**Robot car chassis for schools**

**Who and why**
- The regional education authority equips secondary schools through an open tender. Pupils aged 12 and up build a small robot car, then program it to follow lines and avoid obstacles.
- We supply the rolling chassis as a kit. Schools add the control board, motor driver and a 9 to 12 V battery.

**Goals**
- 2,000 kits a year.
- Carries 200 g of boards and battery, centred on the deck.
- At least 2 m/s on a level floor at 12 V.
- Climbs a 1 in 10 ramp forwards, fully loaded.
- Turns on the spot in a maze lane 350 mm wide.
- Stop-and-go driving through a 60-minute lesson.

**Limits**
- The built chassis fits a storage tray compartment of 200 x 150 x 50 mm.
- Chassis mass at most 180 g.
- Dry indoor floors, some dust, 10 to 35 °C.

**Must take**
- A micro servo near the front, its shaft on the centre line, to turn a sensor. Body 22.5 x 12.2 mm, 16 mm deep below its tabs; M2 tab holes 28 mm apart; shaft 5 mm off the body's middle. It must stay at least 6 mm off the floor.
- Boards and brackets of many makes: at least 25 usable M3 fixing points. The pattern may change from one tender year to the next.
- A non-contact wheel-speed sensor, added later: at least 10 counts per wheel turn.

**Building and repair**
- Pupils build it with one hex key and one small spanner, without glue. A motor can be changed the same way.
- Tender rules: bought-in components must be available from at least two suppliers.

**Price**
- At most €14 per kit delivered, with any tooling spread over three years.

## Design

**Speed, ramp and a 50 mm tray**

I start from the worst load. A 180 g chassis with 200 g on it weighs 3.7 N. On a 1 in 10 ramp the slope takes 0.37 N, and I allow 5% of the weight, 0.19 N, for rolling drag. That makes 0.56 N in all.

Turning on the spot settles the drive: two wheels, each with its own motor, and a free third support. A steered front axle cannot turn in place, and four driven wheels cost two more motors.

The tray caps the wheels at 50 mm, so speed has to come from the gearbox. A 500 rpm gearmotor would need 76 mm wheels for 2 m/s. I take a 1,000 rpm, 12 V gearmotor of the common N20 pattern, with a 10 x 12 mm section and a 3 mm D-shaft, which many suppliers make. With a 43 mm tyre it gives π x 0.043 x 1000/60 = 2.25 m/s.

On the ramp each wheel needs 0.28 N x 21.5 mm = 6 mN m, against a torque rating of 29 mN m. I estimate 0.04 A unloaded and 0.42 A at that rating, so the ramp takes about 0.12 A. That is below the 0.2 A rms I allow for heating. A jammed motor is another matter: 12 V x 0.53 A = 6.4 W in a very small can. The driver must therefore limit each channel to 0.5 A and cut a jammed motor within three seconds. That goes into the kit's instructions. Schools choose the driver, though, and a hot can burns, so the kit must add a resettable fuse to each motor. Tests must size it to pass a lesson's starts and the ramp's 0.12 A, yet trip above 0.2 A, since a jam at part speed draws well under 0.53 A.

**The third support and the tilt it causes**

A swivel castor kicks sideways on reversing, which upsets a line follower. A 15 mm ball caster does not, and it is a stock item with a two-hole flange. It goes 88.5 mm ahead of the axle. Its screws would also fit a hole pair 38 mm further forward, which would put more weight on the driven wheels. There, though, it would cover the servo opening and stand 1.3 mm proud of the nose.

The motors can lie on the deck or hang under it. With this caster neither stands level, and spacers would add parts and cost. With motors on top the nose stands up 4 degrees and the servo clears the floor by 8 mm. With motors below the nose dips about as much and the servo has about 4.5 mm, which misses the 6 mm asked. Motors go on top.

**The deck**

Each side needs a 2.1 mm gap and an 18 mm tyre outside the deck, so a 150 mm tray leaves at most about 110 mm for the deck. I make it 95 mm between the straight sides and 175 mm long. It flares to about 129 mm over two barbs near the front.

The hole pattern may change yearly, which rules out a moulded deck: each change would mean tool work. A laser-cut sheet needs no tool, and that serves the price. Aluminium at 2 mm would weigh 79 g and bring the chassis to about 185 g; thinner sheet would pass on mass, but it would still short bare solder joints. Cast acrylic at 3 mm would weigh about 52 g, but it is brittle, and a broken edge can cut a pupil. So the deck is 3 mm PETG, far tougher and still laser-cut, at about 56 g. A dropped car would crack first at a square inner corner, so the barb roots are rounded by 3 mm and the openings near the nose by 0.8 mm, which the servo's square body still clears.

Stress is no issue. The payload gives at most 1.96 N x 88.5/4 = 43 N mm. Across the cable slot and its neighbouring holes 73 mm of width remains, so the stress is 43/(73 x 3²/6) = 0.4 MPa.

There are 44 holes of 3.2 mm. Six carry the caster and motors, and the caster blocks four. Two pairs overlap, two more are too close for two screw heads, and at one hole a nut would foul the caster's flange. That leaves 29, of which the servo clamp takes two, so 27 fixing points are usable at once.

The servo drops into a 23 x 13 mm window, its lead passing through a notch. M2 screws in its tabs would need tools of their own, so an ABS clamp goes over the tabs, under two of the kit's M3 screws and nuts. Its feet are 2 mm high and the tabs about 2.5 mm thick, so its two rails, each 3 x 2 mm, must bend until the feet touch the deck. That takes about 35 N mm, or 35/4 = 9 MPa, and presses the tabs with some 12 N, an estimate still to be tested. Tabs of 2 mm or less would be loose; the M2 holes stay for those, but their screws break the two-tool rule, so a packing strip for thin tabs has still to be drawn. The clamp's two M3 holes must keep their places when the pattern changes, or its mould must change too. A further 8.5 x 13 mm opening is closed from below by the caster.

**Holding a motor that wants to lift**

With the motors on top, each wheel pushes its motor up, away from the deck. The clamp has to hold it down. I make it an ABS channel with an ear on each side. At 4,000 a year an injection mould pays, and one shape serves both sides.

A small crush rib under the roof stands 0.1 mm into the can. The roof bows and presses with about 11 N, an estimate still to be tested. The wheel's 1 N, 26.6 mm from the can's rear edge, tries to tip the motor with 27 N mm. The rib, 4.5 mm from that edge, resists with 50 N mm. A block under the roof drops between two gearbox plates, so the motor cannot slide out.

**A wheel that wraps the gearbox**

A wheel wholly outboard of the gearbox would load the shaft well beyond its bearing. I make the hub hollow, so that it reaches 4.9 mm back over the gearbox and clamp. The middle of the tyre then lies only 3 mm outside the front bush. Twelve teeth on the hub's inboard face give the sensor its counts, and they clear the clamp by over 1 mm.

The hub is moulded ABS, pressed on the D-shaft. The flat drives it, and two crush ribs take up the play. The tyre is moulded natural rubber, 0.8 mm smaller than its seat, so it needs no glue.

**Building and repair**

The eight screws in the kit are all M3 x 10 button heads with plain nuts, so one 2 mm key and one 5.5 mm spanner fit them all. The order is:

1. Stretch the tyres over the hubs.
2. Screw the caster under the deck.
3. Push each motor into its clamp, set both on the deck, and fit the screws and nuts.
4. Square the axles by eye, then tighten only snug, because a hard pull dents the plastic.
5. Support each motor from behind, clear of its solder tags, and push its wheel on.
6. Drop the servo in, before its horn is on, and screw its clamp down over the tabs.

The gearmotors are bought with leads on their tags and a two-pin 2.54 mm socket, since bare tags would have to be soldered by the pupils. The leads pass through the 32.5 x 12.4 mm slot, and the socket pushes onto the driver's pins. The kit's instructions ask for a driver with such pins; one with screw terminals needs an adapter lead. For repair, the socket pulls off and two screws free a motor with its clamp and wheel.

**Check against the brief**

- **Tray:** met, at 175 x 135 x 43 mm in 200 x 150 x 50 mm.
- **Mass:** 162 g as the sum of the parts, with 3.5 g of it for the servo clamp and its fasteners; to be confirmed on a scale, together with the fuses, leads and sockets, which have 18 g left.
- **Payload:** the deck is met, at 0.4 MPa against PETG's yield of about 50 MPa. The clamp is to be tested. With the roof 0.07 mm high, the rib starts with under a third of its bite, about 3 N. The wheel then tilts the motor by about 0.3 degrees, until the rib presses with the 6 N needed.
- **Speed:** to be tested. Drag of 2 mN m a wheel, against a stall torque near 37 mN m, costs about 5% and leaves 2.1 m/s. At 9 V it is about 1.5 m/s. The motor's fuse, at some 5 ohms and 0.07 A, takes 0.35 V of the 12 V, another 3%, so the test must include it. That leaves the driver about 0.3 V to lose before the car drops under 2 m/s. A bipolar driver loses more, so the kit's instructions must ask for a MOSFET one.
- **Ramp:** torque is met. Grip is to be tested: the wheels carry only 46% of the 3.7 N, or 1.7 N, so they need a friction of about a third. A battery set further back helps.
- **Lane:** met. The nose sweeps 2 x 141 = 282 mm of the 350 mm.
- **Lesson duty:** to be tested. The steady currents allow it, provided the driver has the limits above and the fuses pass the starts. But a start can draw up to 0.5 A, so the rms current over a stop-and-go cycle must be worked out against the 0.2 A.
- **Servo, fixings, counts:** fixings and counts are met, at 27 for 25 and 12 for 10. The servo has 8 mm on a level floor, but at the foot of the ramp its front edge comes down to 5.9 mm, which just misses the 6 mm. A 0.5 mm shim between the deck and the caster's flange would cure that; it isn't in the model yet. How well a sensor reads the teeth is to be tested.
- **Tools and glue:** met for glue, and for the screws except on thin servo tabs, which await their packing strip. The servo's clamp takes the same key and spanner, and the motors' sockets need no tool; both cost a little more. The clamp's grip on tabs of different makes is to be tested. The push to fit a wheel, about 65 N, is to be tested with pupils, and so is refitting a wheel or clamp whose ribs are already crushed.
- **Two suppliers:** gearmotor, its socket, caster and fasteners all follow common patterns; to be confirmed when buying.
- **Price:** not costed, so the €14 isn't shown. Parts, delivery and the moulds, spread over 6,000 kits, must be added up before release. The untooled deck, the shared left and right mouldings and the stock motor and caster all serve it. The fuses, the sockets, the caster's shim and the servo clamp, which needs a mould, add to it.

I accept some weak spots. The deck slopes 4 degrees. PETG softens from about 70 °C, clear of a 35 °C room but perhaps not of a jammed motor, so the fuse tests must also watch the deck under the motors. They must be run at both 10 and 35 °C, since such fuses trip sooner when warm. One caster hole has only 0.4 mm to a spare hole, though the flange carries the ball's load past it. The caster has no seal against dust, which the brief expects, so that one stays open: a run on a dusty floor must show whether it needs a wiper. The nuts are plain, since thread lock can craze PETG and ABS, so they need a check now and then.

**Burns still to be designed out**

Protection from a hot motor is missed as long as it rests on the school's driver alone. The fuses' rating has to be found by the tests above, and a way worked out to join each into its motor's lead. The model that follows doesn't have them yet, and they hold up its release, for the pupils' safety. The motor leads are loose wire and are not drawn.

design.py (build123d, millimetres) builds the pieces and their assembly, and ends with product, the parts list, where each made piece names the folder of its shop programs. Its other words: bodies: what moves as one, the first standing still; joins: how the copies of a body hold; joints: a tree, each at 0 in the pose drawn; couples: gears, screws, belts and cables; rolls: how it runs on the floor; order: each copy with the way it comes from, and how far; show: about six seconds of the product at work; along: threaded on before the wire is fixed; carries: the load of its use; yearly: how many are made in a year; spec: the ratings, loads, sizes and flows of such a product; drives: what moves each axis; tools: tool points with their payload; tolerances: datums, sizes and fits that matter, by piece. Part 1 of 2:

FILE: design.py
"""Two-wheel robot chassis: a PETG plate, two clamped N20 gearmotors with their wheels, a servo clamp, and a ball caster."""
from math import acos, asin, atan2, cos, degrees, hypot, pi, radians, sin, tan

from build123d import *


DRAFT = 1  # degrees, on moulded walls

# Base plate: x from the nose, y from the centre line, z from the underside
PLATE_L, PLATE_W, PLATE_T = 175, 95, 3
NOSE_R, NOSE_ANGLE = 60, 24
BARB_X, BARB_SPAN, BARB_R, BARB_ROOT_R = 35, 130, 0.4, 3  # the span is to the points
TAIL_X = 159
SLOT_X, SLOT_L, SLOT_W, SLOT_R = 101.5, 32.5, 12.4, 4
WINDOW_X, WINDOW_Y = 28, 5  # the servo window's middle, set aside so that the servo's shaft comes to the centre line
WINDOW_L, WINDOW_W = 23, 13  # for an SG90 micro servo set crosswise ahead of the caster
WINDOW_R = 0.8  # against cracks; the servo's square body still clears it
TAB_PITCH, TAB_HOLE_D = 28, 2.2  # for tabs too thin for the servo clamp, 2 x M2 with nuts: one in a hole, one in the notch
LEAD_NOTCH_W, LEAD_NOTCH_END = 2.5, -13  # the servo's lead passes through this notch as the servo goes in
OPENING_END, OPENING_L, OPENING_W = 49.5, 8.5, 13  # the caster closes this opening from below
HOLE_D = 3.2  # clearance for M3
AXLE_X, CLAMP_Y, CLAMP_PITCH = 141, 41.5, 26.5
CASTER_X, CASTER_PITCH = 52.5, 39  # behind the servo window, over four spare holes
PAIRED_HOLES = [(14.5, 19.5), (16, 32.5), (34.5, 31), (58.5, 11.5), (87, 11.5), (162, 17), (168, 18.5),
                (130.5, 18.5)]
SINGLE_HOLES = [(39, 41.5), (44, 44), (88, 44), (54.5, 42), (67.5, 42), (54.5, 22.5), (67.5, 22.5), (69, 10),
                (86, 19.5), (84, 17.5), (111, 19.5), (111, 17.5), (118, 28.5), (117, 9), (140, 0), (153, 0),
                (23, -15), (44, -19), (58, -19), (69.5, -31.5), (118, -34), (135.5, -18)]

# N20 gearmotor: z along the shaft from the can's front, y across the flats
MOTOR_W, MOTOR_H = 12, 10
CAN_L, CAN_WALL, CAN_FRONT, CAN_EDGE_R = 14, 0.4, 0.6, 0.5
SPIGOT_D = 4
DENT_L, DENT_W, DENT_DEPTH, DENT_X, DENT_Z = 5, 0.6, 0.2, 2.2, -6.5
VENT_D, VENT_Y, VENT_Z = 1.2, 2.2, -1.5  # two in each round side
KEY_W, KEY_L = 1.2, 1.6
STAKE_W, STAKE_L, STAKE_DEPTH = 1.4, 0.7, 0.3
CAP_T, CAP_SKIRT, CAP_WALL, CAP_BOSS_D, CAP_BOSS_H, CAP_HOLE_D, CAP_CHAMFER = 1.2, 2, 0.7, 5, 0.8, 1.5, 0.2
CAP_PIT_D, CAP_PIT_DEPTH, CAP_PIT_Y = 1.2, 0.6, 2  # a blind hole beside each tag
TAG_X, TAG_W, TAG_T, TAG_OUT, TAG_HOLE_D = 3.8, 1.4, 0.3, 2, 0.7
BRUSH_T, BRUSH_W, BRUSH_L, BRUSH_Z, BRUSH_PRESS = 0.1, 0.8, 5, -12.8, 0.2  # the spring-temper leaf is drawn free; the commutator bends it this far
MAGNET_BORE, MAGNET_L = 8, 8
ROTOR_SHAFT_D, ROTOR_CHAMFER, ROTOR_BUSH_D, ROTOR_BUSH_L, WASHER_D, WASHER_T = 1, 0.1, 2.8, 1.3, 2.2, 0.2
POLES, CORE_D, CORE_L, CORE_HUB_D, POLE_W, SHOE_T, SHOE_GAP = 3, 7.6, 5.5, 2.2, 1.6, 0.6, 1
COIL_IN, COIL_OUT, COIL_T, COIL_GAP = 1.2, 3.1, 1.2, 0.35  # 330 turns of 0.063 mm wire on each pole, joined in delta
COMMUTATOR_D, COMMUTATOR_L, SEGMENT_T, SEGMENT_GAP, RISER_D, RISER_T = 2, 2.4, 0.2, 0.4, 4, 0.5
NEUTRAL_ANGLE = 90  # from a pole to its commutator gap, as from the magnets to the brushes: the motor runs alike both ways
MOTOR_SCREW_D, MOTOR_SCREW_L, MOTOR_SCREW_HEAD, RECESS_W = 1.6, 2, 2.6, 0.3
MOTOR_SCREW_PITCH = 9  # N20 face: 2 x M1.6
RUN = 0.04  # play on the diameter of each plain bearing
FLOAT = 0.1  # end play of gears and shafts

GEARBOX_L, GEAR_PLATE_T, GEAR_PLATE_R, MIDDLE_Z = 9, 0.8, 0.8, 3.1
NOTCH_X, NOTCH_Y, NOTCH_R = -1.2, 0.6, 1
NICK_D = 0.8  # the half-round nick in one long edge of the rear and front plates
POST_X, POST_Y, POST_D, POST_STEM_D = 4.6, 3.6, 2.3, 1.5
SHAFT_D, SHAFT_FLAT, SHAFT_L, FLAT_L, SHAFT_CHAMFER = 3, 2.5, 9.5, 8, 0.3  # N20 D-shaft
JOURNAL_D = 1.5
COLLAR_D, BUSH_D, BUSH_FLANGE_D, BUSH_FLANGE_T, BUSH_OUT = 4.6, 4, 4.6, 0.5, 0.6
FIRST_PIN_D, SECOND_PIN_D, PIN_SHOULDER_D = 0.8, 1, 1.4
PRESSURE_ANGLE, SHIFT, BACKLASH = 20, 0.4, 0.08  # shift and backlash in modules
STAGES = [(0.15, 11, 26), (0.15, 11, 34), (0.2, 10, 29)]  # module, pinion, wheel: 21.2 to 1 in all
FIRST_WHEEL_W, SECOND_WHEEL_W, OUTPUT_GEAR_W = 1, 0.9, 1.2
SECOND_PIN_ANGLE = 144

# Motor clamp: z from its feet, y from the ears toward the wheel
CLAMP_L, CLAMP_W, CLAMP_H, CLAMP_NOSE, CLAMP_R, BLEND_R = 24.5, 15.2, 11.4, 13.5, 1, 0.4
END_DRAFT = 3  # the mould's halves shut on each other at the open ends
CHANNEL_W, CHANNEL_R = 12.6, 0.6
CHANNEL_LEAD, ROOF_GAP = 0.4, 0.3  # lead-in at the feet, and the roof's clearance over the motor and its gears
GRIP_W, GRIP_L, GRIP_Y = 0.8, 4, -5  # a short V-shaped crush rib under the middle of the roof bears on the can
GRIP = 0.1  # the ribs are this tight on the can, both ways: the feet seat on the plate, and the roof bows and presses with 11 N
ROOF_PLACE = 0.07  # plus or minus, on the roof's height over the feet
GUIDE_Y, GUIDE_TIP_R, GUIDE_FOOT, GUIDE_DRAFT = (-7.5, 1.5), 0.15, 1, 4  # two tapered ribs in each wall centre the can
EAR_W, EAR_T, EAR_HOLE_D, EAR_FILLET = 8, 2, 3.8, 1
CATCH_W, CATCH_T, CATCH_H, CATCH_R, CATCH_LEAD = 6, 0.9, 1.5, 0.2, 0.3  # a ribbed block between the gearbox plates

# Servo clamp: z from its feet, x and y from the servo window's middle
SERVO_CLAMP_HOLES = [(23, -15), (34.5, 31)]  # two of the plate's mounting holes, in line with the window's middle
SERVO_CLAMP_L, SERVO_CLAMP_W, SERVO_CLAMP_H, SERVO_CLAMP_R = 35, 19, 4, 2
TAB_ROOM_L, TAB_ROOM_H = 34, 2  # the servo's tabs are about 2.5 thick, so the frame bends over them and presses

# Wheel hub: z from its outer face toward the motor
HUB_W, RIM_D, RIM_BORE, WEB_T, ROOT_R = 14.4, 27, 21.4, 3.1, 0.5
DISH_D, DISH_DEPTH, PAD_D = 22, 0.4, 6.8
BOSS_D, BOSS_L, BORE_LEAD = 7.6, FLAT_L, 0.3  # the boss stops on the end of the shaft's flat
BORE_PLAY = 0.1  # on the round of the bore
CRUSH, CRUSH_R, CRUSH_L, CRUSH_LEAD, CRUSH_ANGLE = 0.1, 0.25, 4, 1, 45  # two ribs in the bore, 0.2 tight on the diameter
SLIT_W, SLIT_L, SLIT_R = 1, 7.3, 0.3
RIBS, RIB_T, RIB_TOP, RIB_END = 6, 1.3, 7.2, 5.6
TEETH, TOOTH_CIRCLE, TOOTH_W, TOOTH_T, TOOTH_R = 12, 24, 3.5, 2.4, 0.4
SEAT_D, SEAT_W, SEAT_Z, SEAT_CHAMFER, FLANGE_T, LUG_W = 35, 8.2, 5.9, 0.8, 1.2, 2.6  # the tyre's seat

# Tyre: z from its middle plane
TYRE_D, TYRE_W, CROWN_DROP, SHOULDER_W = 43, 18, 0.2, 3.2
SIDEWALL_D, MOUTH_D, MOUTH_R = 38.4, 28.8, 0.5
GROOVES, GROOVE_W, GROOVE_FLOOR_D, GROOVE_RUNOUT = 20, 2.5, 39.6, 1.2
GROOVE_WAVE = [(0.6, 9.5), (1.8, 5.2), (1.3, 2.3)]  # sideways and along the axis, for half of the S
BEAD_W, BEAD_D = 0.6, 42  # the thin rib round the middle of the tread
SIDEWALL_T, LIP_T, LIP_W = 2.6, 3.6, 1
LEDGE_H = 1  # a ledge all round on each side of the hub's seat centres the tyre, at any angle
STRETCH = 0.8  # the tyre as moulded is this much smaller than its seat, and is driven by that grip

# Ball caster: z from its flange toward the floor
CASTER_H, BALL_D, SHELL_T = 19.8, 15, 0.8
CASTER_FLANGE_D, CASTER_EAR_R, CASTER_HOLE_D = 31.6, 4.4, 4.2
BODY_D, SHOULDER_Z, STEP_Z, NECK_D, LIP_Z, LIP_D = 27.2, 9.6, 11.8, 21.8, 15.6, 14.4
FOOT_R, SHOULDER_R, STEP_R, NECK_R = 1.4, 4, 0.8, 2.4
SUPPORT_D, SUPPORT_RINGS, SUPPORT_STEP = 2.5, (1, 6, 11, 15, 18), 19
CUP_H, CUP_RIM_D, CLOSURE_T, CLOSURE_RIM, CLOSURE_PAD_D = 8.6, 23.4, 0.6, 4, 8
RACE_ANGLE = 60  # from the pole; beyond it the cup flares into the gallery in which the small balls run back
RETAINER_Z, RETAINER_H, RETAINER_T, RETAINER_BORE = 11.5, 1.7, 0.4, 15.6

# Fasteners: ISO 7380 M3 x 10 and ISO 4032 M3
SCREW_D, SCREW_L, THREAD_CHAMFER = 3, 10, 0.35
HEAD_D, HEAD_H, HEAD_RIM, HEAD_TOP_D, HEAD_R, SOCKET_AF, SOCKET_DEPTH = 5.7, 1.65, 0.25, 2.4, 3, 2, 1.1
NUT_AF, NUT_H, NUT_BLANK_D, NUT_CHAMFER = 5.5, 2.4, 6.4, 0.4

# Places that follow from the sizes
CLAMP_HOLES = [(AXLE_X + i * CLAMP_PITCH / 2, j * CLAMP_Y) for j in (-1, 1) for i in (-1, 1)]
CASTER_HOLES = [(CASTER_X, j * CASTER_PITCH / 2) for j in (-1, 1)]
HOLES = CLAMP_HOLES + CASTER_HOLES + SINGLE_HOLES + [(x, j * y) for x, y in PAIRED_HOLES for j in (-1, 1)]
AXLE_Z = PLATE_T + MOTOR_H / 2
ROOF_Z, GEARBOX_Y = MOTOR_H + ROOF_GAP, CLAMP_NOSE - GEARBOX_L
FRONT_Z = GEARBOX_L - GEAR_PLATE_T
GEAR_Z = GEAR_PLATE_T + FLOAT
FIRST_WHEEL_Z = MIDDLE_Z - FLOAT - FIRST_WHEEL_W
OUTPUT_GEAR_Z = MIDDLE_Z + GEAR_PLATE_T + FLOAT
COLLAR_Z = OUTPUT_GEAR_Z + OUTPUT_GEAR_W
FRONT_BUSH_Z = GEAR_PLATE_T - FLOAT - ROTOR_BUSH_L
REAR_BUSH_Z = -CAN_L - ROTOR_BUSH_L
COMMUTATOR_Z = -CAN_L + WASHER_T + FLOAT
SEGMENT_ANGLE = NEUTRAL_ANGLE + degrees(SEGMENT_GAP / COMMUTATOR_D)
POSTS = [(POST_X, POST_Y), (-POST_X, -POST_Y)]
NICK = (0, -MOTOR_H / 2)
CENTRES = [module * (pinion + wheel) / 2 for module, pinion, wheel in STAGES]
FIRST_PIN_ANGLE = SECOND_PIN_ANGLE + degrees(acos((CENTRES[0] ** 2 + CENTRES[2] ** 2 - CENTRES[1] ** 2) / (2 * CENTRES[0] * CENTRES[2])))
FIRST_PIN = Vector(CENTRES[0], 0).rotate(Axis.Z, FIRST_PIN_ANGLE)
SECOND_PIN = Vector(CENTRES[2], 0).rotate(Axis.Z, SECOND_PIN_ANGLE)
BALL_Z = CASTER_H - BALL_D / 2
CUP_Z = BALL_Z - BALL_D / 2 - SUPPORT_D - SHELL_T
WHEELBASE, BALL_DROP = AXLE_X - CASTER_X, AXLE_Z + BALL_Z
NOSE_UP = degrees(atan2(BALL_DROP, WHEELBASE) - asin((TYRE_D - BALL_D) / 2 / hypot(WHEELBASE, BALL_DROP)))
SLOPE = tan(radians(DRAFT))
UP = (Align.CENTER, Align.CENTER, Align.MIN)
DOWN = (Align.CENTER, Align.CENTER, Align.MAX)


def at_height(shapes, z):
    """Those edges or faces that lie flat at the height z."""
    return shapes.filter_by(lambda shape: abs(shape.bounding_box().min.Z - z) + shape.bounding_box().size.Z < 0.01)


def make_base_plate():
    blend_x, blend_y = NOSE_R * (1 - cos(radians(NOSE_ANGLE))), NOSE_R * sin(radians(NOSE_ANGLE))
    with BuildPart() as plate:
        with BuildSketch() as outline:
            with BuildLine():
                nose = ThreePointArc((blend_x, -blend_y), (0, 0), (blend_x, blend_y))
                TangentArc(nose @ 1, (BARB_X, BARB_SPAN / 2), tangent=nose % 1)
                TangentArc(nose @ 0, (BARB_X, -BARB_SPAN / 2), tangent=-(nose % 0))
                for side in (-1, 1):
                    Polyline((BARB_X, side * BARB_SPAN / 2), (BARB_X, side * PLATE_W / 2), (TAIL_X, side * PLATE_W / 2))
                ThreePointArc((TAIL_X, -PLATE_W / 2), (PLATE_L, 0), (TAIL_X, PLATE_W / 2))
            make_face()
            fillet([outline.vertices().sort_by(Axis.Y)[end] for end in (0, -1)], BARB_R)
            fillet(outline.vertices().filter_by(lambda v: hypot(v.X - BARB_X, abs(v.Y) - PLATE_W / 2) < 0.01), BARB_ROOT_R)
        extrude(amount=PLATE_T)
        # Cable slot, servo window with its notch and tab hole, the opening behind it, and mounting holes
        with BuildSketch():
            with Locations((SLOT_X + SLOT_L / 2, 0)):
                RectangleRounded(SLOT_L, SLOT_W, SLOT_R)
            with Locations((WINDOW_X, WINDOW_Y)):
                RectangleRounded(WINDOW_W, WINDOW_L, WINDOW_R)
                RectangleRounded(LEAD_NOTCH_W, WINDOW_Y - LEAD_NOTCH_END, WINDOW_R, align=(Align.CENTER, Align.MAX))
                with Locations((0, TAB_PITCH / 2)):
                    Circle(TAB_HOLE_D / 2)
            with Locations((OPENING_END, 0)):
                RectangleRounded(OPENING_L, OPENING_W, WINDOW_R, align=(Align.MAX, Align.CENTER))
            with Locations(*HOLES):
                Circle(HOLE_D / 2)
        extrude(amount=PLATE_T, mode=Mode.SUBTRACT)
    return plate.part


def channel_section():
    """The room in the clamp for the N20 section, 12 x 10."""
    with BuildSketch(Plane.XZ, mode=Mode.PRIVATE) as channel:
        Trapezoid(CHANNEL_W, ROOF_Z, 90 - DRAFT, align=(Align.CENTER, Align.MIN))
        fillet(channel.vertices().group_by(Axis.Y)[-1], CHANNEL_R)
        Trapezoid(CHANNEL_W + 2 * CHANNEL_LEAD, 3 * CHANNEL_LEAD, 60, align=(Align.CENTER, Align.MIN))
    return channel.sketch


def clamp_side_view():
    with BuildSketch(Plane.YZ, mode=Mode.PRIVATE) as side:
        with Locations((CLAMP_NOSE, 0)):
            Trapezoid(CLAMP_L, CLAMP_H, 90 - END_DRAFT, align=(Align.MAX, Align.MIN))
    return side.sketch


def make_motor_clamp():
    catch_y, catch_l = GEARBOX_Y + (MIDDLE_Z + GEAR_PLATE_T + FRONT_Z) / 2, FRONT_Z - MIDDLE_Z - GEAR_PLATE_T - 2 * CATCH_R
    taper = tan(radians(GUIDE_DRAFT))
    guide_x = (MOTOR_W - GRIP) / 2 + GUIDE_TIP_R + (MOTOR_H / 2 - GUIDE_FOOT) * taper
    with BuildPart() as clamp:
        extrude(clamp_side_view(), amount=CLAMP_W, both=True)
        with BuildSketch(Plane.XZ):
            Trapezoid(CLAMP_W, CLAMP_H, 90 - DRAFT, align=(Align.CENTER, Align.MIN))
        extrude(amount=CLAMP_L, both=True, mode=Mode.INTERSECT)
        fillet(clamp.edges().group_by(Axis.Z)[-1].filter_by(Axis.Y), CLAMP_R)
        ends = [clamp.faces().sort_by(Axis.Y)[end] for end in (0, -1)]
        fillet([edge for end in ends for edge in end.edges().sort_by(Axis.Z)[1:]], BLEND_R)
        # Ears with rounded edges, blended into the walls
        with BuildPart() as ears:
            with BuildSketch():
                SlotCenterToCenter(CLAMP_PITCH, EAR_W)
            extrude(amount=EAR_T, taper=DRAFT)
            fillet(ears.edges().group_by(Axis.Z)[-1], BLEND_R)
        fillet(at_height(clamp.edges(), EAR_T).filter_by(Axis.Y), EAR_FILLET)
        with GridLocations(CLAMP_PITCH, 0, 2, 1):
            Cone(EAR_HOLE_D / 2, EAR_HOLE_D / 2 + EAR_T * SLOPE, EAR_T, align=UP, mode=Mode.SUBTRACT)
        extrude(channel_section(), amount=CLAMP_L, both=True, mode=Mode.SUBTRACT)
        # The catch holds the motor endwise, between its middle and front plates; two pockets core it out
        with BuildSketch(Plane.XY.offset(ROOF_Z)):
            with Locations((0, catch_y)):
                Rectangle(CATCH_W, catch_l)
        extrude(amount=CATCH_H, dir=(0, 0, -1), taper=DRAFT)
        chamfer(at_height(clamp.edges(), ROOF_Z - CATCH_H), CATCH_LEAD)
        fillet(at_height(clamp.faces(), ROOF_Z)[0].inner_wires()[0].edges(), CATCH_R)
        with BuildSketch(Plane.XY.offset(ROOF_Z)):
            with Locations((0, catch_y)), GridLocations((CATCH_W - CATCH_T) / 2, 0, 2, 1):
                RectangleRounded((CATCH_W - 3 * CATCH_T) / 2, catch_l - 2 * CATCH_T, CATCH_R)
        extrude(amount=CATCH_H, dir=(0, 0, -1), taper=-DRAFT, mode=Mode.SUBTRACT)
        # One rib presses the motor on the plate, and four hold it square in the channel
        with BuildSketch(Plane.XZ.offset(-GRIP_Y)):
            Polygon((0, MOTOR_H - GRIP), (GRIP_W / 2, ROOF_Z), (-GRIP_W / 2, ROOF_Z), align=None)
        extrude(amount=GRIP_L / 2, both=True)
        with Locations(*[(way * guide_x, y, GUIDE_FOOT) for way in (-1, 1) for y in GUIDE_Y]):
            Cone(GUIDE_TIP_R, GUIDE_TIP_R + (ROOF_Z - GUIDE_FOOT) * taper, ROOF_Z - GUIDE_FOOT, align=UP)
    return clamp.part


def make_servo_clamp():
    (x1, y1), (x2, y2) = [(x - WINDOW_X, y - WINDOW_Y) for x, y in SERVO_CLAMP_HOLES]
    with BuildPart() as clamp:
        # A bar from screw to screw, cut away beneath for the tabs, so that its ends are the feet
        with BuildSketch():
            with Locations(((x1 + x2) / 2, (y1 + y2) / 2)):
                SlotCenterToCenter(hypot(x2 - x1, y2 - y1), EAR_W, rotation=degrees(atan2(y2 - y1, x2 - x1)))
        extrude(amount=SERVO_CLAMP_H, taper=DRAFT)
        with BuildSketch(Plane.YZ):
            Trapezoid(TAB_ROOM_L, TAB_ROOM_H, 90 - DRAFT, align=(Align.CENTER, Align.MIN))
        extrude(amount=SERVO_CLAMP_W, both=True, mode=Mode.SUBTRACT)
        # The frame lies on the tabs, round the servo's body
        with BuildSketch(Plane.XY.offset(TAB_ROOM_H)):
            RectangleRounded(SERVO_CLAMP_W, SERVO_CLAMP_L, SERVO_CLAMP_R)
        extrude(amount=SERVO_CLAMP_H - TAB_ROOM_H, taper=DRAFT)
        with BuildSketch(Plane.XY.offset(TAB_ROOM_H)):
            RectangleRounded(WINDOW_W, WINDOW_L, WINDOW_R)
        extrude(amount=SERVO_CLAMP_H - TAB_ROOM_H, taper=-DRAFT, mode=Mode.SUBTRACT)
        with Locations((x1, y1), (x2, y2)):
            Cone(EAR_HOLE_D / 2, EAR_HOLE_D / 2 + SERVO_CLAMP_H * SLOPE, SERVO_CLAMP_H, align=UP, mode=Mode.SUBTRACT)
    return clamp.part


def d_section(diameter, across):
    """A round with one flat, on its -y side."""
    with BuildSketch(mode=Mode.PRIVATE) as section:
        Circle(diameter / 2)
        split(bisect_by=Plane.XZ.offset(across - diameter / 2), keep=Keep.BOTTOM)
    return section.sketch


def hub_face_profile():
    """Radius and height across the hub's outer face: a pad round the bore, in a shallow dish."""
    return [(0, 0), (PAD_D / 2, 0), (PAD_D / 2 + DISH_DEPTH / 2, DISH_DEPTH), (DISH_D / 2 - DISH_DEPTH, DISH_DEPTH), (DISH_D / 2, 0)]


def make_wheel_hub():
    low, high = SEAT_Z - FLANGE_T / 2, SEAT_Z + FLANGE_T / 2
    rim, bore, boss, seat = RIM_D / 2, RIM_BORE / 2, BOSS_D / 2, SEAT_D / 2
    with BuildPart() as hub:
        # Ribs, falling from the boss to the rim
        with BuildSketch(Plane.XY.offset(WEB_T)):
            with PolarLocations((boss + bore) / 2, RIBS):
                Rectangle(bore - boss + RIB_T, RIB_T)
        extrude(amount=RIB_TOP - WEB_T, taper=DRAFT)
        with BuildSketch(Plane.XZ):
            Polygon((boss, RIB_TOP), (rim, RIB_END), (rim, HUB_W), (0, HUB_W), (0, RIB_TOP), align=None)
        revolve(axis=Axis.Z, mode=Mode.SUBTRACT)
        # Lugs on both sides of the flange carry the tyre
        for z, way in ((low, -1), (high, 1)):
            with BuildSketch(Plane.XY.offset(z)):
                with PolarLocations(TOOTH_CIRCLE / 2, TEETH):
                    Rectangle(seat - bore, LUG_W, align=(Align.MIN, Align.CENTER))
            extrude(amount=(SEAT_W - FLANGE_T) / 2, dir=(0, 0, way), taper=DRAFT)
        # Web with its dish, boss, rim and flange
        with BuildSketch(Plane.XZ):
            Polygon(*hub_face_profile(), (rim - low * SLOPE, 0), (rim, low), (seat + FLANGE_T, low), (seat + FLANGE_T, high), (bore, high),
                    (bore - (high - WEB_T) * SLOPE, WEB_T), (boss + (BOSS_L - WEB_T) * SLOPE, WEB_T), (boss, BOSS_L), (0, BOSS_L), align=None)
        revolve(axis=Axis.Z)
        fillet(at_height(hub.edges(), WEB_T), ROOT_R)
        # Seat for the tyre: drafted both ways from the flange, with a lead-in at each end
        with BuildSketch(Plane.XZ):
            side = [(seat - SEAT_CHAMFER, SEAT_W / 2), (seat - SEAT_W / 2 * SLOPE, SEAT_W / 2 - SEAT_CHAMFER), (seat, FLANGE_T / 2)]
            Polygon(*[(r, SEAT_Z - z) for r, z in side], *[(r, SEAT_Z + z) for r, z in side[::-1]],
                    (seat - SEAT_CHAMFER, HUB_W), (SEAT_D, HUB_W), (SEAT_D, 0), (seat - SEAT_CHAMFER, 0), align=None)
        revolve(axis=Axis.Z, mode=Mode.SUBTRACT)
        # Encoder teeth
        with BuildSketch(Plane.XY.offset(high)):
            with PolarLocations(TOOTH_CIRCLE / 2, TEETH):
                RectangleRounded(TOOTH_T, TOOTH_W, TOOTH_R + HUB_W * SLOPE)
        extrude(amount=HUB_W - high, taper=DRAFT)
        fillet(hub.edges().group_by(Axis.Z)[-1], TOOTH_R)
        # Bore for the N20's 3 mm D-shaft, with a lead-in, and the slit that lets it spring
        extrude(d_section(SHAFT_D + BORE_PLAY, SHAFT_FLAT + BORE_PLAY / 2), amount=BOSS_L, mode=Mode.SUBTRACT)
        chamfer(at_height(hub.faces(), BOSS_L)[0].inner_wires()[0].edges(), BORE_LEAD)
        with BuildSketch():
            RectangleRounded(SLIT_W, SLIT_L, SLIT_R, align=(Align.CENTER, Align.MIN))
        extrude(amount=BOSS_L, taper=-DRAFT / 2, mode=Mode.SUBTRACT)
        # Crush ribs on both sides of the slit press the shaft's flat onto the bore's
        with PolarLocations(SHAFT_D / 2 - CRUSH + CRUSH_R, 2, start_angle=90 - CRUSH_ANGLE, angular_range=2 * CRUSH_ANGLE, endpoint=True):
            Cylinder(CRUSH_R, CRUSH_L, align=UP)
            with Locations((0, 0, CRUSH_L)):
                Cone(CRUSH_R, 0, CRUSH_LEAD, align=UP)
    return hub.part


def make_tyre():
    half, crown, floor, side, seat = TYRE_W / 2, TYRE_D / 2, GROOVE_FLOOR_D / 2, SIDEWALL_D / 2, (SEAT_D - STRETCH) / 2
    wave = GROOVE_WAVE + [(0, 0)] + [(-u, -z) for u, z in GROOVE_WAVE[::-1]]
    with BuildPart() as tyre:
        # Crowned tread with round shoulders
        with BuildSketch(Plane.XZ):
            with BuildLine():
                tread = ThreePointArc((crown - CROWN_DROP, SHOULDER_W - half), (crown, 0), (crown - CROWN_DROP, half - SHOULDER_W))
                TangentArc(tread @ 1, (side, half), tangent=tread % 1)
                TangentArc(tread @ 0, (side, -half), tangent=-(tread % 0))
                Polyline((side, half), (0, half), (0, -half), (side, -half))
            make_face()
        revolve(axis=Axis.Z)
        # S-shaped cross grooves, open into both sidewalls
        with BuildPart(mode=Mode.PRIVATE) as groove:
            with BuildSketch(Plane.YZ.offset(side - GROOVE_W / 2)):
                with BuildLine():
                    flanks = [Spline([(u + way * GROOVE_W / 2, z) for u, z in wave]) for way in (-1, 1)]
                    for end in (0, 1):
                        Line(flanks[0] @ end, flanks[1] @ end)
                make_face()
            extrude(amount=2 * GROOVE_W, dir=(1, 0, 0))
            with BuildSketch(Plane.XZ):
                edge = [(side - GROOVE_RUNOUT / 2, half + GROOVE_RUNOUT / 2), (floor, half - GROOVE_RUNOUT), (floor, BEAD_W / 2), (BEAD_D / 2, BEAD_W / 2)]
                Polygon((0, edge[0][1]), *edge, *[(r, -z) for r, z in edge[::-1]], (0, -edge[0][1]), align=None)
            revolve(axis=Axis.Z, mode=Mode.SUBTRACT)
        with PolarLocations(0, GROOVES):
            add(groove.part, mode=Mode.SUBTRACT)
        # Flared mouths, and the hollow that takes the hub
        with BuildSketch(Plane.XZ):
            inside = [(0, half), (MOUTH_D / 2, half), (RIM_D / 2, SEAT_Z), (RIM_D / 2, half - LIP_T), (RIM_D / 2 + LIP_W, half - LIP_T),
                      (RIM_D / 2 + 2 * LIP_W, half - SIDEWALL_T), (seat - LEDGE_H, half - SIDEWALL_T), (seat - LEDGE_H, SEAT_W / 2), (seat, SEAT_W / 2 - LEDGE_H / 2)]
            Polygon(*[(r, -z) for r, z in inside], *inside[::-1], align=None)
        revolve(axis=Axis.Z, mode=Mode.SUBTRACT)
        fillet([tyre.faces().sort_by(Axis.Z)[end].inner_wires()[0].edge() for end in (0, -1)], MOUTH_R)
    return tyre.part



def can_section(inset):
    """The motor's round section with two flats, smaller all round by inset."""
    with BuildSketch(mode=Mode.PRIVATE) as section:
        Circle(MOTOR_W / 2 - inset)
        Rectangle(2 * MOTOR_W, MOTOR_H - 2 * inset, mode=Mode.INTERSECT)
    return section.sketch


def ring(outer, bore, length):
    with BuildPart() as part:
        Cylinder(outer / 2, length, align=UP)
        Hole(bore / 2)
    return part.part


def make_motor_can():
    with BuildPart() as can:
        extrude(can_section(0), amount=-CAN_L)
        fillet(can.edges().group_by(Axis.Z)[-1], CAN_EDGE_R)
        extrude(Pos(0, 0, -CAN_FRONT) * can_section(CAN_WALL), amount=-CAN_L, mode=Mode.SUBTRACT)
        Cylinder(SPIGOT_D / 2, GEAR_PLATE_T - FLOAT, align=UP)
        Hole(ROTOR_BUSH_D / 2)
        with GridLocations(MOTOR_SCREW_PITCH, 0, 2, 1):
            Cylinder(MOTOR_SCREW_D / 2, CAN_FRONT, align=DOWN, mode=Mode.SUBTRACT)
        # Dents in the flats locate the magnets
        for way in (-1, 1):
            for depth, mode in ((CAN_WALL, Mode.ADD), (0, Mode.SUBTRACT)):
                with BuildSketch(Plane.XZ.offset(way * (MOTOR_H / 2 - depth))):
                    with Locations((-DENT_X, DENT_Z), (DENT_X, DENT_Z)):
                        SlotOverall(DENT_L, DENT_W, rotation=90)
                extrude(amount=-way * DENT_DEPTH, mode=mode)
        # Vents, the notch for the cap's key, and the two stakes that hold the cap
        with BuildSketch(Plane.YZ):
            with Locations((-VENT_Y, VENT_Z), (VENT_Y, VENT_Z)):
                Circle(VENT_D / 2)
        extrude(amount=MOTOR_W, both=True, mode=Mode.SUBTRACT)
        with Locations((0, MOTOR_H / 2, -CAN_L)):
            Box(KEY_W, 2 * CAN_WALL, KEY_L, align=UP, mode=Mode.SUBTRACT)
        with Locations((0, 0, -CAN_L)):
            with PolarLocations(MOTOR_W / 2 - CAN_WALL, 2):
                Box(2 * STAKE_DEPTH, STAKE_W, STAKE_L, align=UP)
            with PolarLocations(MOTOR_W / 2, 2):
                Box(2 * STAKE_DEPTH, STAKE_W, STAKE_L, align=UP, mode=Mode.SUBTRACT)
    return can.part


def make_end_cap():
    """z from the can's rear edge."""
    with BuildPart() as cap:
        extrude(can_section(0), amount=-CAP_T)
        chamfer(cap.edges().group_by(Axis.Z)[0], CAP_CHAMFER)
        extrude(can_section(CAN_WALL), amount=CAP_SKIRT)
        extrude(can_section(CAN_WALL + CAP_WALL), amount=CAP_SKIRT, mode=Mode.SUBTRACT)
        Cylinder(CAP_BOSS_D / 2, CAP_T + CAP_BOSS_H, align=DOWN)
        with Locations((0, MOTOR_H / 2 - CAN_WALL / 2)):
            Box(KEY_W, CAN_WALL, KEY_L, align=UP)
        with Locations((0, 0, STAKE_L)), PolarLocations(MOTOR_W / 2, 2):
            Box(2 * (CAN_WALL + STAKE_DEPTH), STAKE_W, STAKE_L + CAP_T, align=DOWN, mode=Mode.SUBTRACT)
        Cylinder(ROTOR_BUSH_D / 2, ROTOR_BUSH_L, align=DOWN, mode=Mode.SUBTRACT)
        Hole(CAP_HOLE_D / 2)
        with PolarLocations(TAG_X, 2):
            Box(TAG_T, TAG_W, CAP_T, align=DOWN, mode=Mode.SUBTRACT)
        with PolarLocations(TAG_X, 2), Locations((0, -CAP_PIT_Y, -CAP_T)):
            Cylinder(CAP_PIT_D / 2, CAP_PIT_DEPTH, align=UP, mode=Mode.SUBTRACT)
    return cap.part


def make_solder_tag():
    """The tag and, inside the cap, its brush leaf, which bears on the commutator."""
    tip = -CAN_L - CAP_T - TAG_OUT
    with BuildPart() as tag:
        with BuildSketch(Plane.YZ.offset(TAG_X)):
            with Locations((0, tip + TAG_W / 2)):
                Circle(TAG_W / 2)
                Rectangle(TAG_W, BRUSH_Z + BRUSH_W / 2 - tip - TAG_W / 2, align=(Align.CENTER, Align.MIN))
                Circle(TAG_HOLE_D / 2, mode=Mode.SUBTRACT)
        extrude(amount=TAG_T / 2, both=True)
        with BuildSketch(Plane.XY.offset(BRUSH_Z)):
            with Locations((TAG_X + TAG_T / 2, COMMUTATOR_D / 2 - BRUSH_PRESS)):
                Rectangle(BRUSH_L, BRUSH_T, align=(Align.MAX, Align.MIN))
                Rectangle(TAG_T, COMMUTATOR_D / 2, align=(Align.MAX, Align.MAX))
        extrude(amount=BRUSH_W / 2, both=True)
    return tag.part


def make_magnet():
    with BuildPart() as magnet:
        with BuildSketch():
            add(can_section(CAN_WALL))
            Circle(MAGNET_BORE / 2, mode=Mode.SUBTRACT)
            split(bisect_by=Plane.YZ.offset(DENT_X + DENT_W / 2))
        extrude(amount=MAGNET_L / 2, both=True)
    return magnet.part


def make_rotor_bush():
    return ring(ROTOR_BUSH_D, ROTOR_SHAFT_D + RUN, ROTOR_BUSH_L)


def make_thrust_washer():
    return ring(WASHER_D, ROTOR_SHAFT_D, WASHER_T)


def make_rotor_shaft():
    with BuildPart() as shaft:
        with Locations((0, 0, REAR_BUSH_Z)):
            Cylinder(ROTOR_SHAFT_D / 2, MIDDLE_Z - FLOAT - REAR_BUSH_Z, align=UP)
        chamfer(shaft.edges().filter_by(GeomType.CIRCLE), ROTOR_CHAMFER)
    return shaft.part


def make_rotor_core():
    with BuildPart() as core:
        with BuildSketch():
            Circle(CORE_D / 2)
            Circle(CORE_D / 2 - SHOE_T, mode=Mode.SUBTRACT)
            with PolarLocations(CORE_D / 2, POLES, start_angle=180 / POLES):
                Rectangle(4 * SHOE_T, SHOE_GAP, mode=Mode.SUBTRACT)
            with PolarLocations(0, POLES):
                Rectangle(CORE_D / 2 - SHOE_T / 2, POLE_W, align=(Align.MIN, Align.CENTER))
            Circle(CORE_HUB_D / 2)
        extrude(amount=CORE_L / 2, both=True)
        Hole(ROTOR_SHAFT_D / 2)
    return core.part


def make_rotor_coil():
    with BuildPart() as coil:
        with BuildSketch(Plane.YZ):
            RectangleRounded(POLE_W + 2 * COIL_T, CORE_L + 2 * COIL_T, COIL_T)
            Rectangle(POLE_W, CORE_L, mode=Mode.SUBTRACT)
        extrude(amount=CORE_D / 2)
        # The winding keeps to its half of each slot, between the hub and the shoe
        with BuildSketch(mode=Mode.PRIVATE) as sectors:
            Circle(COIL_OUT)
            Circle(COIL_IN, mode=Mode.SUBTRACT)
            with PolarLocations(COIL_OUT, POLES, start_angle=180 / POLES):
                Rectangle(2 * COIL_OUT, COIL_GAP, mode=Mode.SUBTRACT)
        extrude(sectors.faces().sort_by(Axis.X)[-1], amount=CORE_L, both=True, mode=Mode.INTERSECT)
    return coil.part


def make_commutator_core():
    with BuildPart() as core:
        Cylinder(COMMUTATOR_D / 2 - SEGMENT_T, DENT_Z - CORE_L / 2 - COMMUTATOR_Z, align=UP)
        with Locations((0, 0, COMMUTATOR_L)):
            Cylinder(RISER_D / 2, RISER_T, align=UP)
        Hole(ROTOR_SHAFT_D / 2)
    return core.part


def make_commutator_segment():
    inner, outer = COMMUTATOR_D / 2 - SEGMENT_T, COMMUTATOR_D / 2
    with BuildPart() as segment:
        with BuildSketch(Plane.XZ):
            Polygon((inner, 0), (outer, 0), (outer, COMMUTATOR_L - SEGMENT_T), (RISER_D / 2, COMMUTATOR_L - SEGMENT_T),
                    (RISER_D / 2, COMMUTATOR_L), (inner, COMMUTATOR_L), align=None)
        revolve(axis=Axis.Z, revolution_arc=360 / POLES - degrees(SEGMENT_GAP / outer))
    return segment.part


def gear_section(module, teeth, shift):
    """An involute spur gear with a tooth on +x."""
    angle, pitch = radians(PRESSURE_ANGLE), module * teeth / 2
    base, tip, root = pitch * cos(angle), pitch + module * (1 + shift), pitch - module * (1.25 - shift)
    start = max(base, root)

    def flank(radius, way):
        roll = acos(base / max(radius, start))
        half = (pi / 2 + 2 * shift * tan(angle) - BACKLASH / 2) / teeth + tan(angle) - angle - tan(roll) + roll
        return Vector(radius, 0).rotate(Axis.Z, way * degrees(half))

    with BuildSketch(mode=Mode.PRIVATE) as tooth:
        with BuildLine():
            for way in (-1, 1):
                ThreePointArc(*[flank(radius, way) for radius in (start, (start + tip) / 2, tip)])
            Line(flank(tip, -1), flank(tip, 1))
            Polyline(flank(start, -1), flank(root - module, -1), flank(root - module, 1), flank(start, 1))
        make_face()
    with BuildSketch(mode=Mode.PRIVATE) as gear:
        Circle(root)
        with PolarLocations(0, teeth):
            add(tooth.sketch)
    return gear.sketch


def pinion_section(stage):
    return gear_section(STAGES[stage][0], STAGES[stage][1], SHIFT)


def wheel_section(stage):
    return gear_section(STAGES[stage][0], STAGES[stage][2], -SHIFT)


def make_motor_pinion():
    with BuildPart() as pinion:
        extrude(Pos(0, 0, FIRST_WHEEL_Z) * pinion_section(0), amount=FIRST_WHEEL_W)
        Hole(ROTOR_SHAFT_D / 2, GEARBOX_L)
    return pinion.part


def make_first_gear():
    with BuildPart() as gear:
        extrude(Pos(0, 0, FIRST_WHEEL_Z) * wheel_section(0), amount=FIRST_WHEEL_W)
        extrude(Pos(0, 0, GEAR_Z) * pinion_section(1), amount=FIRST_WHEEL_Z - GEAR_Z)
        Hole((FIRST_PIN_D + RUN) / 2, GEARBOX_L)
    return gear.part


def make_second_gear():
    with BuildPart() as gear:
        extrude(Pos(0, 0, GEAR_Z) * wheel_section(1), amount=SECOND_WHEEL_W)
        extrude(Pos(0, 0, GEAR_Z) * pinion_section(2), amount=COLLAR_Z - GEAR_Z)
        Hole((SECOND_PIN_D + RUN) / 2, GEARBOX_L)
    return gear.part


def make_output_gear():
    with BuildPart() as gear:
        extrude(Pos(0, 0, OUTPUT_GEAR_Z) * wheel_section(2), amount=OUTPUT_GEAR_W)
        Hole(SHAFT_D / 2, GEARBOX_L)
    return gear.part


def gear_plate_section(*holes):
    """A gearbox plate with the holes for both posts, and further ones as (place, diameter)."""
    with BuildSketch(mode=Mode.PRIVATE) as section:
        RectangleRounded(MOTOR_W, MOTOR_H, GEAR_PLATE_R)
        for place, diameter in [*holes, *[(post, POST_STEM_D) for post in POSTS]]:
            with Locations(place):
                Circle(diameter / 2, mode=Mode.SUBTRACT)
    return section.sketch


def make_rear_gear_plate():
    with BuildPart() as plate:
        extrude(gear_plate_section(((0, 0), SPIGOT_D), (FIRST_PIN, FIRST_PIN_D), (SECOND_PIN, SECOND_PIN_D), (NICK, NICK_D)), amount=GEAR_PLATE_T)
        with Locations((0, 0, GEAR_PLATE_T)), GridLocations(MOTOR_SCREW_PITCH, 0, 2, 1):
            CounterSinkHole(MOTOR_SCREW_D / 2, MOTOR_SCREW_HEAD / 2, counter_sink_angle=90)
    return plate.part


def make_middle_gear_plate():
    with BuildPart() as plate:
        extrude(gear_plate_section(((0, 0), JOURNAL_D + RUN), (FIRST_PIN, FIRST_PIN_D)), amount=GEAR_PLATE_T)
        # The long pinion passes this corner
        with BuildSketch():
            with Locations((NOTCH_X, NOTCH_Y)):
                RectangleRounded(MOTOR_W, MOTOR_H, NOTCH_R, align=(Align.MAX, Align.MIN))
        extrude(amount=GEAR_PLATE_T, mode=Mode.SUBTRACT)
    return plate.part


def make_front_gear_plate():
    with BuildPart() as plate:
        extrude(gear_plate_section(((0, 0), BUSH_D), (SECOND_PIN, SECOND_PIN_D), (NICK, NICK_D)), amount=GEAR_PLATE_T)
        with GridLocations(MOTOR_SCREW_PITCH, 0, 2, 1):
            Hole(MOTOR_SCREW_D / 2)
    return plate.part


def make_gearbox_post():
    with BuildPart() as post:
        Cylinder(POST_STEM_D / 2, GEARBOX_L, align=UP)
        with Locations((0, 0, GEAR_PLATE_T)):
            Cylinder(POST_D / 2, MIDDLE_Z - GEAR_PLATE_T, align=UP)
    return post.part


def make_post_sleeve():
    return ring(POST_D, POST_STEM_D, FRONT_Z - MIDDLE_Z - GEAR_PLATE_T)


def make_first_gear_pin():
    with BuildPart() as pin:
        Cylinder(FIRST_PIN_D / 2, MIDDLE_Z + GEAR_PLATE_T, align=UP)
    return pin.part


def make_second_gear_pin():
    with BuildPart() as pin:
        Cylinder(SECOND_PIN_D / 2, GEARBOX_L, align=UP)
        with Locations((0, 0, FRONT_Z)):
            Cylinder(PIN_SHOULDER_D / 2, FRONT_Z - COLLAR_Z - FLOAT, align=DOWN)
    return pin.part


def make_motor_screw():
    with BuildPart() as screw:
        Cylinder(MOTOR_SCREW_D / 2, MOTOR_SCREW_L, align=DOWN)
        Cone(MOTOR_SCREW_D / 2, MOTOR_SCREW_HEAD / 2, (MOTOR_SCREW_HEAD - MOTOR_SCREW_D) / 2, align=DOWN)
        with PolarLocations(0, 2, angular_range=180):
            Box(MOTOR_SCREW_D, RECESS_W, 2 * RECESS_W, mode=Mode.SUBTRACT)
    return screw.part


def make_output_shaft():
    tip = GEARBOX_L + SHAFT_L
    with BuildPart() as shaft:
        with Locations((0, 0, tip)):
            Cylinder(SHAFT_D / 2, tip - OUTPUT_GEAR_Z, align=DOWN)
            Cylinder(JOURNAL_D / 2, tip - MIDDLE_Z, align=DOWN)
        chamfer(shaft.edges().group_by(Axis.Z)[-1], SHAFT_CHAMFER)
        with Locations((0, SHAFT_FLAT, tip)):
            Box(SHAFT_D, SHAFT_D, FLAT_L, align=DOWN, mode=Mode.SUBTRACT)
    return shaft.part


def make_output_collar():
    return ring(COLLAR_D, SHAFT_D, FRONT_Z - BUSH_FLANGE_T - FLOAT - COLLAR_Z)


def make_output_bush():
    with BuildPart() as bush:
        Cylinder(BUSH_D / 2, GEAR_PLATE_T + BUSH_OUT, align=UP)
        Cylinder(BUSH_FLANGE_D / 2, BUSH_FLANGE_T, align=DOWN)
        Hole((SHAFT_D + RUN) / 2)
    return bush.part



def make_caster_housing():
    body, neck, ear = BODY_D / 2, NECK_D / 2, CASTER_PITCH / 2
    lean = degrees(asin((CASTER_FLANGE_D / 2 - CASTER_EAR_R) / ear))
    with BuildPart() as housing:
        # Stepped shell of one thickness
        with BuildSketch(Plane.XZ):
            with BuildLine():
                FilletPolyline((CASTER_PITCH, SHELL_T), (body, SHELL_T), (body, SHOULDER_Z), (neck, STEP_Z), (neck, LIP_Z), (LIP_D / 2, LIP_Z),
                               radius=(FOOT_R, SHOULDER_R, STEP_R, NECK_R))
                offset(amount=SHELL_T, side=Side.LEFT)
            make_face()
        revolve(axis=Axis.Z)
        # Diamond flange with two ears
        with BuildSketch():
            Circle(CASTER_FLANGE_D / 2)
            with GridLocations(0, CASTER_PITCH, 1, 2):
                Circle(CASTER_EAR_R)
            touch = Vector(1, 0).rotate(Axis.Z, lean)
            side = [touch * CASTER_FLANGE_D / 2, Vector(0, ear) + touch * CASTER_EAR_R]
            half = [(p.X, p.Y) for p in side] + [(-p.X, p.Y) for p in side[::-1]]
            Polygon(*half, *[(-x, -y) for x, y in half], align=None)
        extrude(amount=CASTER_H, mode=Mode.INTERSECT)
        with GridLocations(0, CASTER_PITCH, 1, 2):
            Hole(CASTER_HOLE_D / 2)
    return housing.part


def make_race_cup():
    """A hardened bowl for the small balls, held between the housing's shoulder and the closure; they run unloaded in its flared mouth."""
    race, top, centre = BALL_D / 2 + SUPPORT_D, CUP_Z + CUP_H, Vector(0, BALL_Z)
    with BuildPart() as cup:
        with BuildSketch(Plane.XZ):
            for radius, mode in ((race + SHELL_T, Mode.ADD), (race, Mode.SUBTRACT)):
                with BuildLine():
                    bowl = CenterArc(centre, radius, -90, RACE_ANGLE)
                    flare = PolarLine(bowl @ 1, top - (bowl @ 1).Y, RACE_ANGLE, length_mode=LengthMode.VERTICAL)
                    Polyline(flare @ 1, (0, top), bowl @ 0)
                make_face(mode=mode)
            with Locations((CUP_RIM_D / 2, top)):
                Rectangle(CUP_RIM_D / 2 - (flare @ 1).X, SHELL_T, align=(Align.MAX, Align.MAX))
        revolve(axis=Axis.Z)
    return cup.part


def make_ball_retainer():
    """A ring pressed into the housing's neck: it closes the gallery, so that the small balls stay in with the big ball down."""
    wall = NECK_D / 2 - SHELL_T
    with BuildPart() as retainer:
        with BuildSketch(Plane.XZ):
            with BuildLine():
                FilletPolyline((RETAINER_BORE / 2, RETAINER_Z), (wall, RETAINER_Z), (wall, RETAINER_Z + RETAINER_H), radius=2 * RETAINER_T)
                offset(amount=RETAINER_T, side=Side.LEFT)
            make_face()
        revolve(axis=Axis.Z)
    return retainer.part


def make_caster_closure():
    wall, pad = BODY_D / 2 - SHELL_T, CUP_Z - CLOSURE_T
    with BuildPart() as closure:
        with BuildSketch(Plane.XZ):
            with BuildLine():
                FilletPolyline((0, pad), (CLOSURE_PAD_D / 2, pad), (CLOSURE_PAD_D, 0), (wall, 0), (wall, CLOSURE_RIM), radius=2 * CLOSURE_T)
                offset(amount=CLOSURE_T, side=Side.LEFT)
            make_face()
        revolve(axis=Axis.Z)
    return closure.part


def make_caster_ball():
    with BuildPart() as ball:
        Sphere(BALL_D / 2)
    return ball.part


def make_support_ball():
    with BuildPart() as ball:
        Sphere(SUPPORT_D / 2)
    return ball.part


# Fasteners

def make_screw():
    with BuildPart() as screw:
        with BuildSketch(Plane.XZ):
            with BuildLine():
                Polyline((HEAD_TOP_D / 2, HEAD_H), (0, HEAD_H), (0, -SCREW_L), (SCREW_D / 2 - THREAD_CHAMFER, -SCREW_L), (SCREW_D / 2, THREAD_CHAMFER - SCREW_L),
                         (SCREW_D / 2, 0), (HEAD_D / 2, 0), (HEAD_D / 2, HEAD_RIM))
                RadiusArc((HEAD_TOP_D / 2, HEAD_H), (HEAD_D / 2, HEAD_RIM), HEAD_R)
            make_face()
        revolve(axis=Axis.Z)
        with BuildSketch(Plane.XY.offset(HEAD_H)):
            RegularPolygon(SOCKET_AF / 2, 6, major_radius=False)
        extrude(amount=-SOCKET_DEPTH, mode=Mode.SUBTRACT)
    return screw.part


def make_nut():
    with BuildPart() as nut:
        Cylinder(NUT_BLANK_D / 2, NUT_H, align=UP)
        chamfer(nut.edges().filter_by(GeomType.CIRCLE), NUT_CHAMFER)
        with BuildSketch():
            RegularPolygon(NUT_AF / 2, 6, major_radius=False)
        extrude(amount=NUT_H, mode=Mode.INTERSECT)
        Hole(SCREW_D / 2)
    return nut.part


# Where the parts sit

def meshed(driver_angle, toward, driver_teeth, teeth):
    """The angle at which a gear, lying in the direction toward from its driver, is in mesh with it."""
    return toward + 180 + (180 - (driver_angle - toward) * driver_teeth) / teeth


SECOND_GEAR_ANGLE = meshed(0, SECOND_PIN_ANGLE, STAGES[2][2], STAGES[2][1])
FIRST_GEAR_ANGLE = meshed(SECOND_GEAR_ANGLE, degrees(atan2(FIRST_PIN.Y - SECOND_PIN.Y, FIRST_PIN.X - SECOND_PIN.X)), STAGES[1][2], STAGES[1][1])
PINION_ANGLE = meshed(FIRST_GEAR_ANGLE, FIRST_PIN_ANGLE + 180, STAGES[0][2], STAGES[0][1])

# The kit has no spacers, so it stands with the nose a little up. Motors on top and caster beneath
CHASSIS = Pos(AXLE_X, 0, TYRE_D / 2) * Rot(0, NOSE_UP, 0) * Pos(-AXLE_X, 0, -AXLE_Z)
SIDES = {"left": -1, "right": 1}
CLAMPS = [CHASSIS * Pos(AXLE_X, y * CLAMP_Y, PLATE_T) * Rot(0, 0, 90 - y * 90) for y in SIDES.values()]
MOTORS = [clamp * Location(Plane((0, GEARBOX_Y, MOTOR_H / 2), x_dir=(-1, 0, 0), z_dir=(0, 1, 0))) for clamp in CLAMPS]
HUBS = [motor * Pos(0, 0, GEARBOX_L + SHAFT_L) * Rot(180, 0, 0) for motor in MOTORS]
CASTER = CHASSIS * Pos(CASTER_X, 0, 0) * Rot(180, 0, 0)
SUPPORTS = [Pos(0, 0, BALL_Z) * Rot(0, 0, 360 * k / count) * Rot(0, row * SUPPORT_STEP, 0) * Pos(0, 0, -(BALL_D + SUPPORT_D) / 2)
            for row, count in enumerate(SUPPORT_RINGS) for k in range(count)]
HALF_TURNS = [Rot(0, 0, 0), Rot(0, 0, 180)]
POLE_TURNS = [Rot(0, 0, 360 * k / POLES) for k in range(POLES)]


def in_motors(piece, *places):
    """Copies of a piece at these places in the left gearmotor, then in the right one."""
    return [motor * place * piece for motor in MOTORS for place in places or [Pos()]]

if __name__ == "__main__":
    clamp, hub, tyre = make_motor_clamp(), make_wheel_hub(), make_tyre()
    screw, nut, support_ball = make_screw(), make_nut(), make_support_ball()
    assembly = Compound(children=[
        CHASSIS * make_base_plate(),  # Base plate-1
        *[place * clamp for place in CLAMPS],  # Motor clamp
        CHASSIS * Pos(WINDOW_X, WINDOW_Y, PLATE_T) * make_servo_clamp(),  # Servo clamp-1
        *[place * hub for place in HUBS],  # Wheel hub
        *[place * Pos(0, 0, SEAT_Z) * tyre for place in HUBS],  # Tyre
        *[CHASSIS * Pos(x, y, PLATE_T + EAR_T) * screw for x, y in CLAMP_HOLES],  # Screw
        *[CHASSIS * Pos(x, y, PLATE_T) * screw for x, y in CASTER_HOLES],  # Screw
        *[CHASSIS * Pos(x, y, PLATE_T + SERVO_CLAMP_H) * screw for x, y in SERVO_CLAMP_HOLES],  # Screw
        *[CHASSIS * Pos(x, y, -NUT_H) * nut for x, y in CLAMP_HOLES],  # Nut
        *[CHASSIS * Pos(x, y, -SHELL_T - NUT_H) * nut for x, y in CASTER_HOLES],  # Nut
        *[CHASSIS * Pos(x, y, -NUT_H) * nut for x, y in SERVO_CLAMP_HOLES],  # Nut
        *in_motors(make_motor_can()),  # Motor can
        *in_motors(make_end_cap(), Pos(0, 0, -CAN_L)),  # End cap
        *in_motors(make_solder_tag(), *HALF_TURNS),  # Solder tag and brush
        *in_motors(make_magnet(), *[turn * Pos(0, 0, DENT_Z) for turn in HALF_TURNS]),  # Magnet
        *in_motors(make_rotor_bush(), Pos(0, 0, FRONT_BUSH_Z), Pos(0, 0, REAR_BUSH_Z)),  # Rotor bush
        *in_motors(make_rotor_shaft()),  # Rotor shaft
        *in_motors(make_rotor_core(), Pos(0, 0, DENT_Z)),  # Rotor core
        *in_motors(make_rotor_coil(), *[turn * Pos(0, 0, DENT_Z) for turn in POLE_TURNS]),  # Rotor coil
        *in_motors(make_commutator_core(), Pos(0, 0, COMMUTATOR_Z)),  # Commutator core
        *in_motors(make_commutator_segment(), *[turn * Pos(0, 0, COMMUTATOR_Z) * Rot(0, 0, SEGMENT_ANGLE) for turn in POLE_TURNS]),  # Commutator segment
        *in_motors(make_thrust_washer(), Pos(0, 0, FRONT_BUSH_Z - FLOAT - WASHER_T), Pos(0, 0, COMMUTATOR_Z - WASHER_T)),  # Thrust washer
        *in_motors(make_motor_pinion(), Rot(0, 0, PINION_ANGLE)),  # Motor pinion
        *in_motors(make_rear_gear_plate()),  # Rear gearbox plate
        *in_motors(make_motor_screw(), *[turn * Pos(MOTOR_SCREW_PITCH / 2, 0, GEAR_PLATE_T) for turn in HALF_TURNS]),  # Motor screw
        *in_motors(make_middle_gear_plate(), Pos(0, 0, MIDDLE_Z)),  # Middle gearbox plate
        *in_motors(make_front_gear_plate(), Pos(0, 0, FRONT_Z)),  # Front gearbox plate
        *in_motors(make_gearbox_post(), *[Pos(x, y) for x, y in POSTS]),  # Gearbox post
        *in_motors(make_post_sleeve(), *[Pos(x, y, MIDDLE_Z + GEAR_PLATE_T) for x, y in POSTS]),  # Post sleeve
        *in_motors(make_first_gear_pin(), Pos(FIRST_PIN)),  # First gear pin
        *in_motors(make_second_gear_pin(), Pos(SECOND_PIN)),  # Second gear pin
        *in_motors(make_first_gear(), Pos(FIRST_PIN) * Rot(0, 0, FIRST_GEAR_ANGLE)),  # First gear
        *in_motors(make_second_gear(), Pos(SECOND_PIN) * Rot(0, 0, SECOND_GEAR_ANGLE)),  # Second gear
        *in_motors(make_output_gear()),  # Output gear
        *in_motors(make_output_shaft()),  # Output shaft
        *in_motors(make_output_collar(), Pos(0, 0, COLLAR_Z)),  # Output collar
        *in_motors(make_output_bush(), Pos(0, 0, FRONT_Z)),  # Output bush
        CASTER * make_caster_housing(),  # Caster housing-1
        CASTER * make_race_cup(),  # Race cup-1
        CASTER * make_ball_retainer(),  # Ball retainer-1
        CASTER * make_caster_closure(),  # Caster closure-1
        CASTER * Pos(0, 0, BALL_Z) * make_caster_ball(),  # Caster ball-1
        *[CASTER * place * support_ball for place in SUPPORTS],  # Support ball
    ])

GEARMOTOR = "N20 gearmotor 12 V 1000 rpm, spur gearbox 21:1, with leads and 2-pin socket"
BALL_CASTER = "ball caster 15 mm, two-hole flange"
WHEEL_TORQUE, WHEEL_RPM = 0.029, 1000
PAYLOAD_KG = 0.2

# Each part of the gearmotor: copies in one motor, what it turns with, material, finish
MOTOR_PARTS = {
    "Motor can": (1, None, "steel DC01", "zinc steel"),
    "End cap": (1, None, "PA6-GF30", "black plastic"),
    "Solder tag and brush": (2, None, "phosphor bronze", "tin"),
    "Magnet": (2, None, "ferrite", "dark grey paint"),
    "Rotor bush": (2, None, "sintered bronze", "phosphor bronze"),
    "Rotor shaft": (1, "rotor", "stainless steel 420", "steel"),
    "Rotor core": (1, "rotor", "electrical steel M400-50A", "steel"),
    "Rotor coil": (POLES, "rotor", "copper", "copper"),
    "Commutator core": (1, "rotor", "PBT-GF30", "white plastic"),
    "Commutator segment": (POLES, "rotor", "copper", "copper"),
    "Thrust washer": (2, "rotor", "acetal (POM)", "white plastic"),
    "Motor pinion": (1, "rotor", "steel C45", "steel"),
    "Rear gearbox plate": (1, None, "brass C260", "brass"),
    "Motor screw": (2, None, "cold-heading steel C10C", "zinc steel"),
    "Middle gearbox plate": (1, None, "brass C260", "brass"),
    "Front gearbox plate": (1, None, "brass C260", "brass"),
    "Gearbox post": (2, None, "brass C260", "brass"),
    "Post sleeve": (2, None, "brass C360", "brass"),
    "First gear pin": (1, None, "stainless steel 420", "steel"),
    "Second gear pin": (1, None, "stainless steel 420", "steel"),
    "First gear": (1, "first gear", "steel C45", "steel"),
    "Second gear": (1, "second gear", "steel C45", "steel"),
    "Output gear": (1, "wheel", "steel C45", "steel"),
    "Output shaft": (1, "wheel", "stainless steel 303", "stainless steel"),
    "Output collar": (1, "wheel", "brass C360", "brass"),
    "Output bush": (1, None, "sintered bronze", "brass"),
}
CASTER_PARTS = {
    "Caster housing": (1, "steel DC01", "zinc steel"),
    "Race cup": (1, "case-hardening steel 16MnCr5", "steel"),
    "Ball retainer": (1, "steel DC01", "zinc steel"),
    "Caster closure": (1, "steel DC01", "zinc steel"),
    "Caster ball": (1, "bearing steel 100Cr6", "chrome"),
    "Support ball": (len(SUPPORTS), "bearing steel 100Cr6", "chrome"),
}


def copies(name, first, last):
    return [f"{name}-{k}" for k in range(first, last + 1)]


def motor_copies(n, body=None):
    """The parts of gearmotor n, or only those that turn with one body."""
    return [copy for name, (count, turns, *_) in MOTOR_PARTS.items() if body in (None, turns) for copy in copies(name, (n - 1) * count + 1, n * count)]


def point(place, at=(0, 0, 0)):
    return list((place * Pos(at)).position)


ABOVE = list(Vector(0, 0, 1).rotate(Axis.Y, NOSE_UP))
BELOW = [-v for v in ABOVE]
FORWARD_TURN = [0, -1, 0]
bodies, joints, couples, drives, motor_steps, wheel_steps = {"chassis": ["Base plate-1"], "caster ball": ["Caster ball-1"]}, [], [], [], [], []
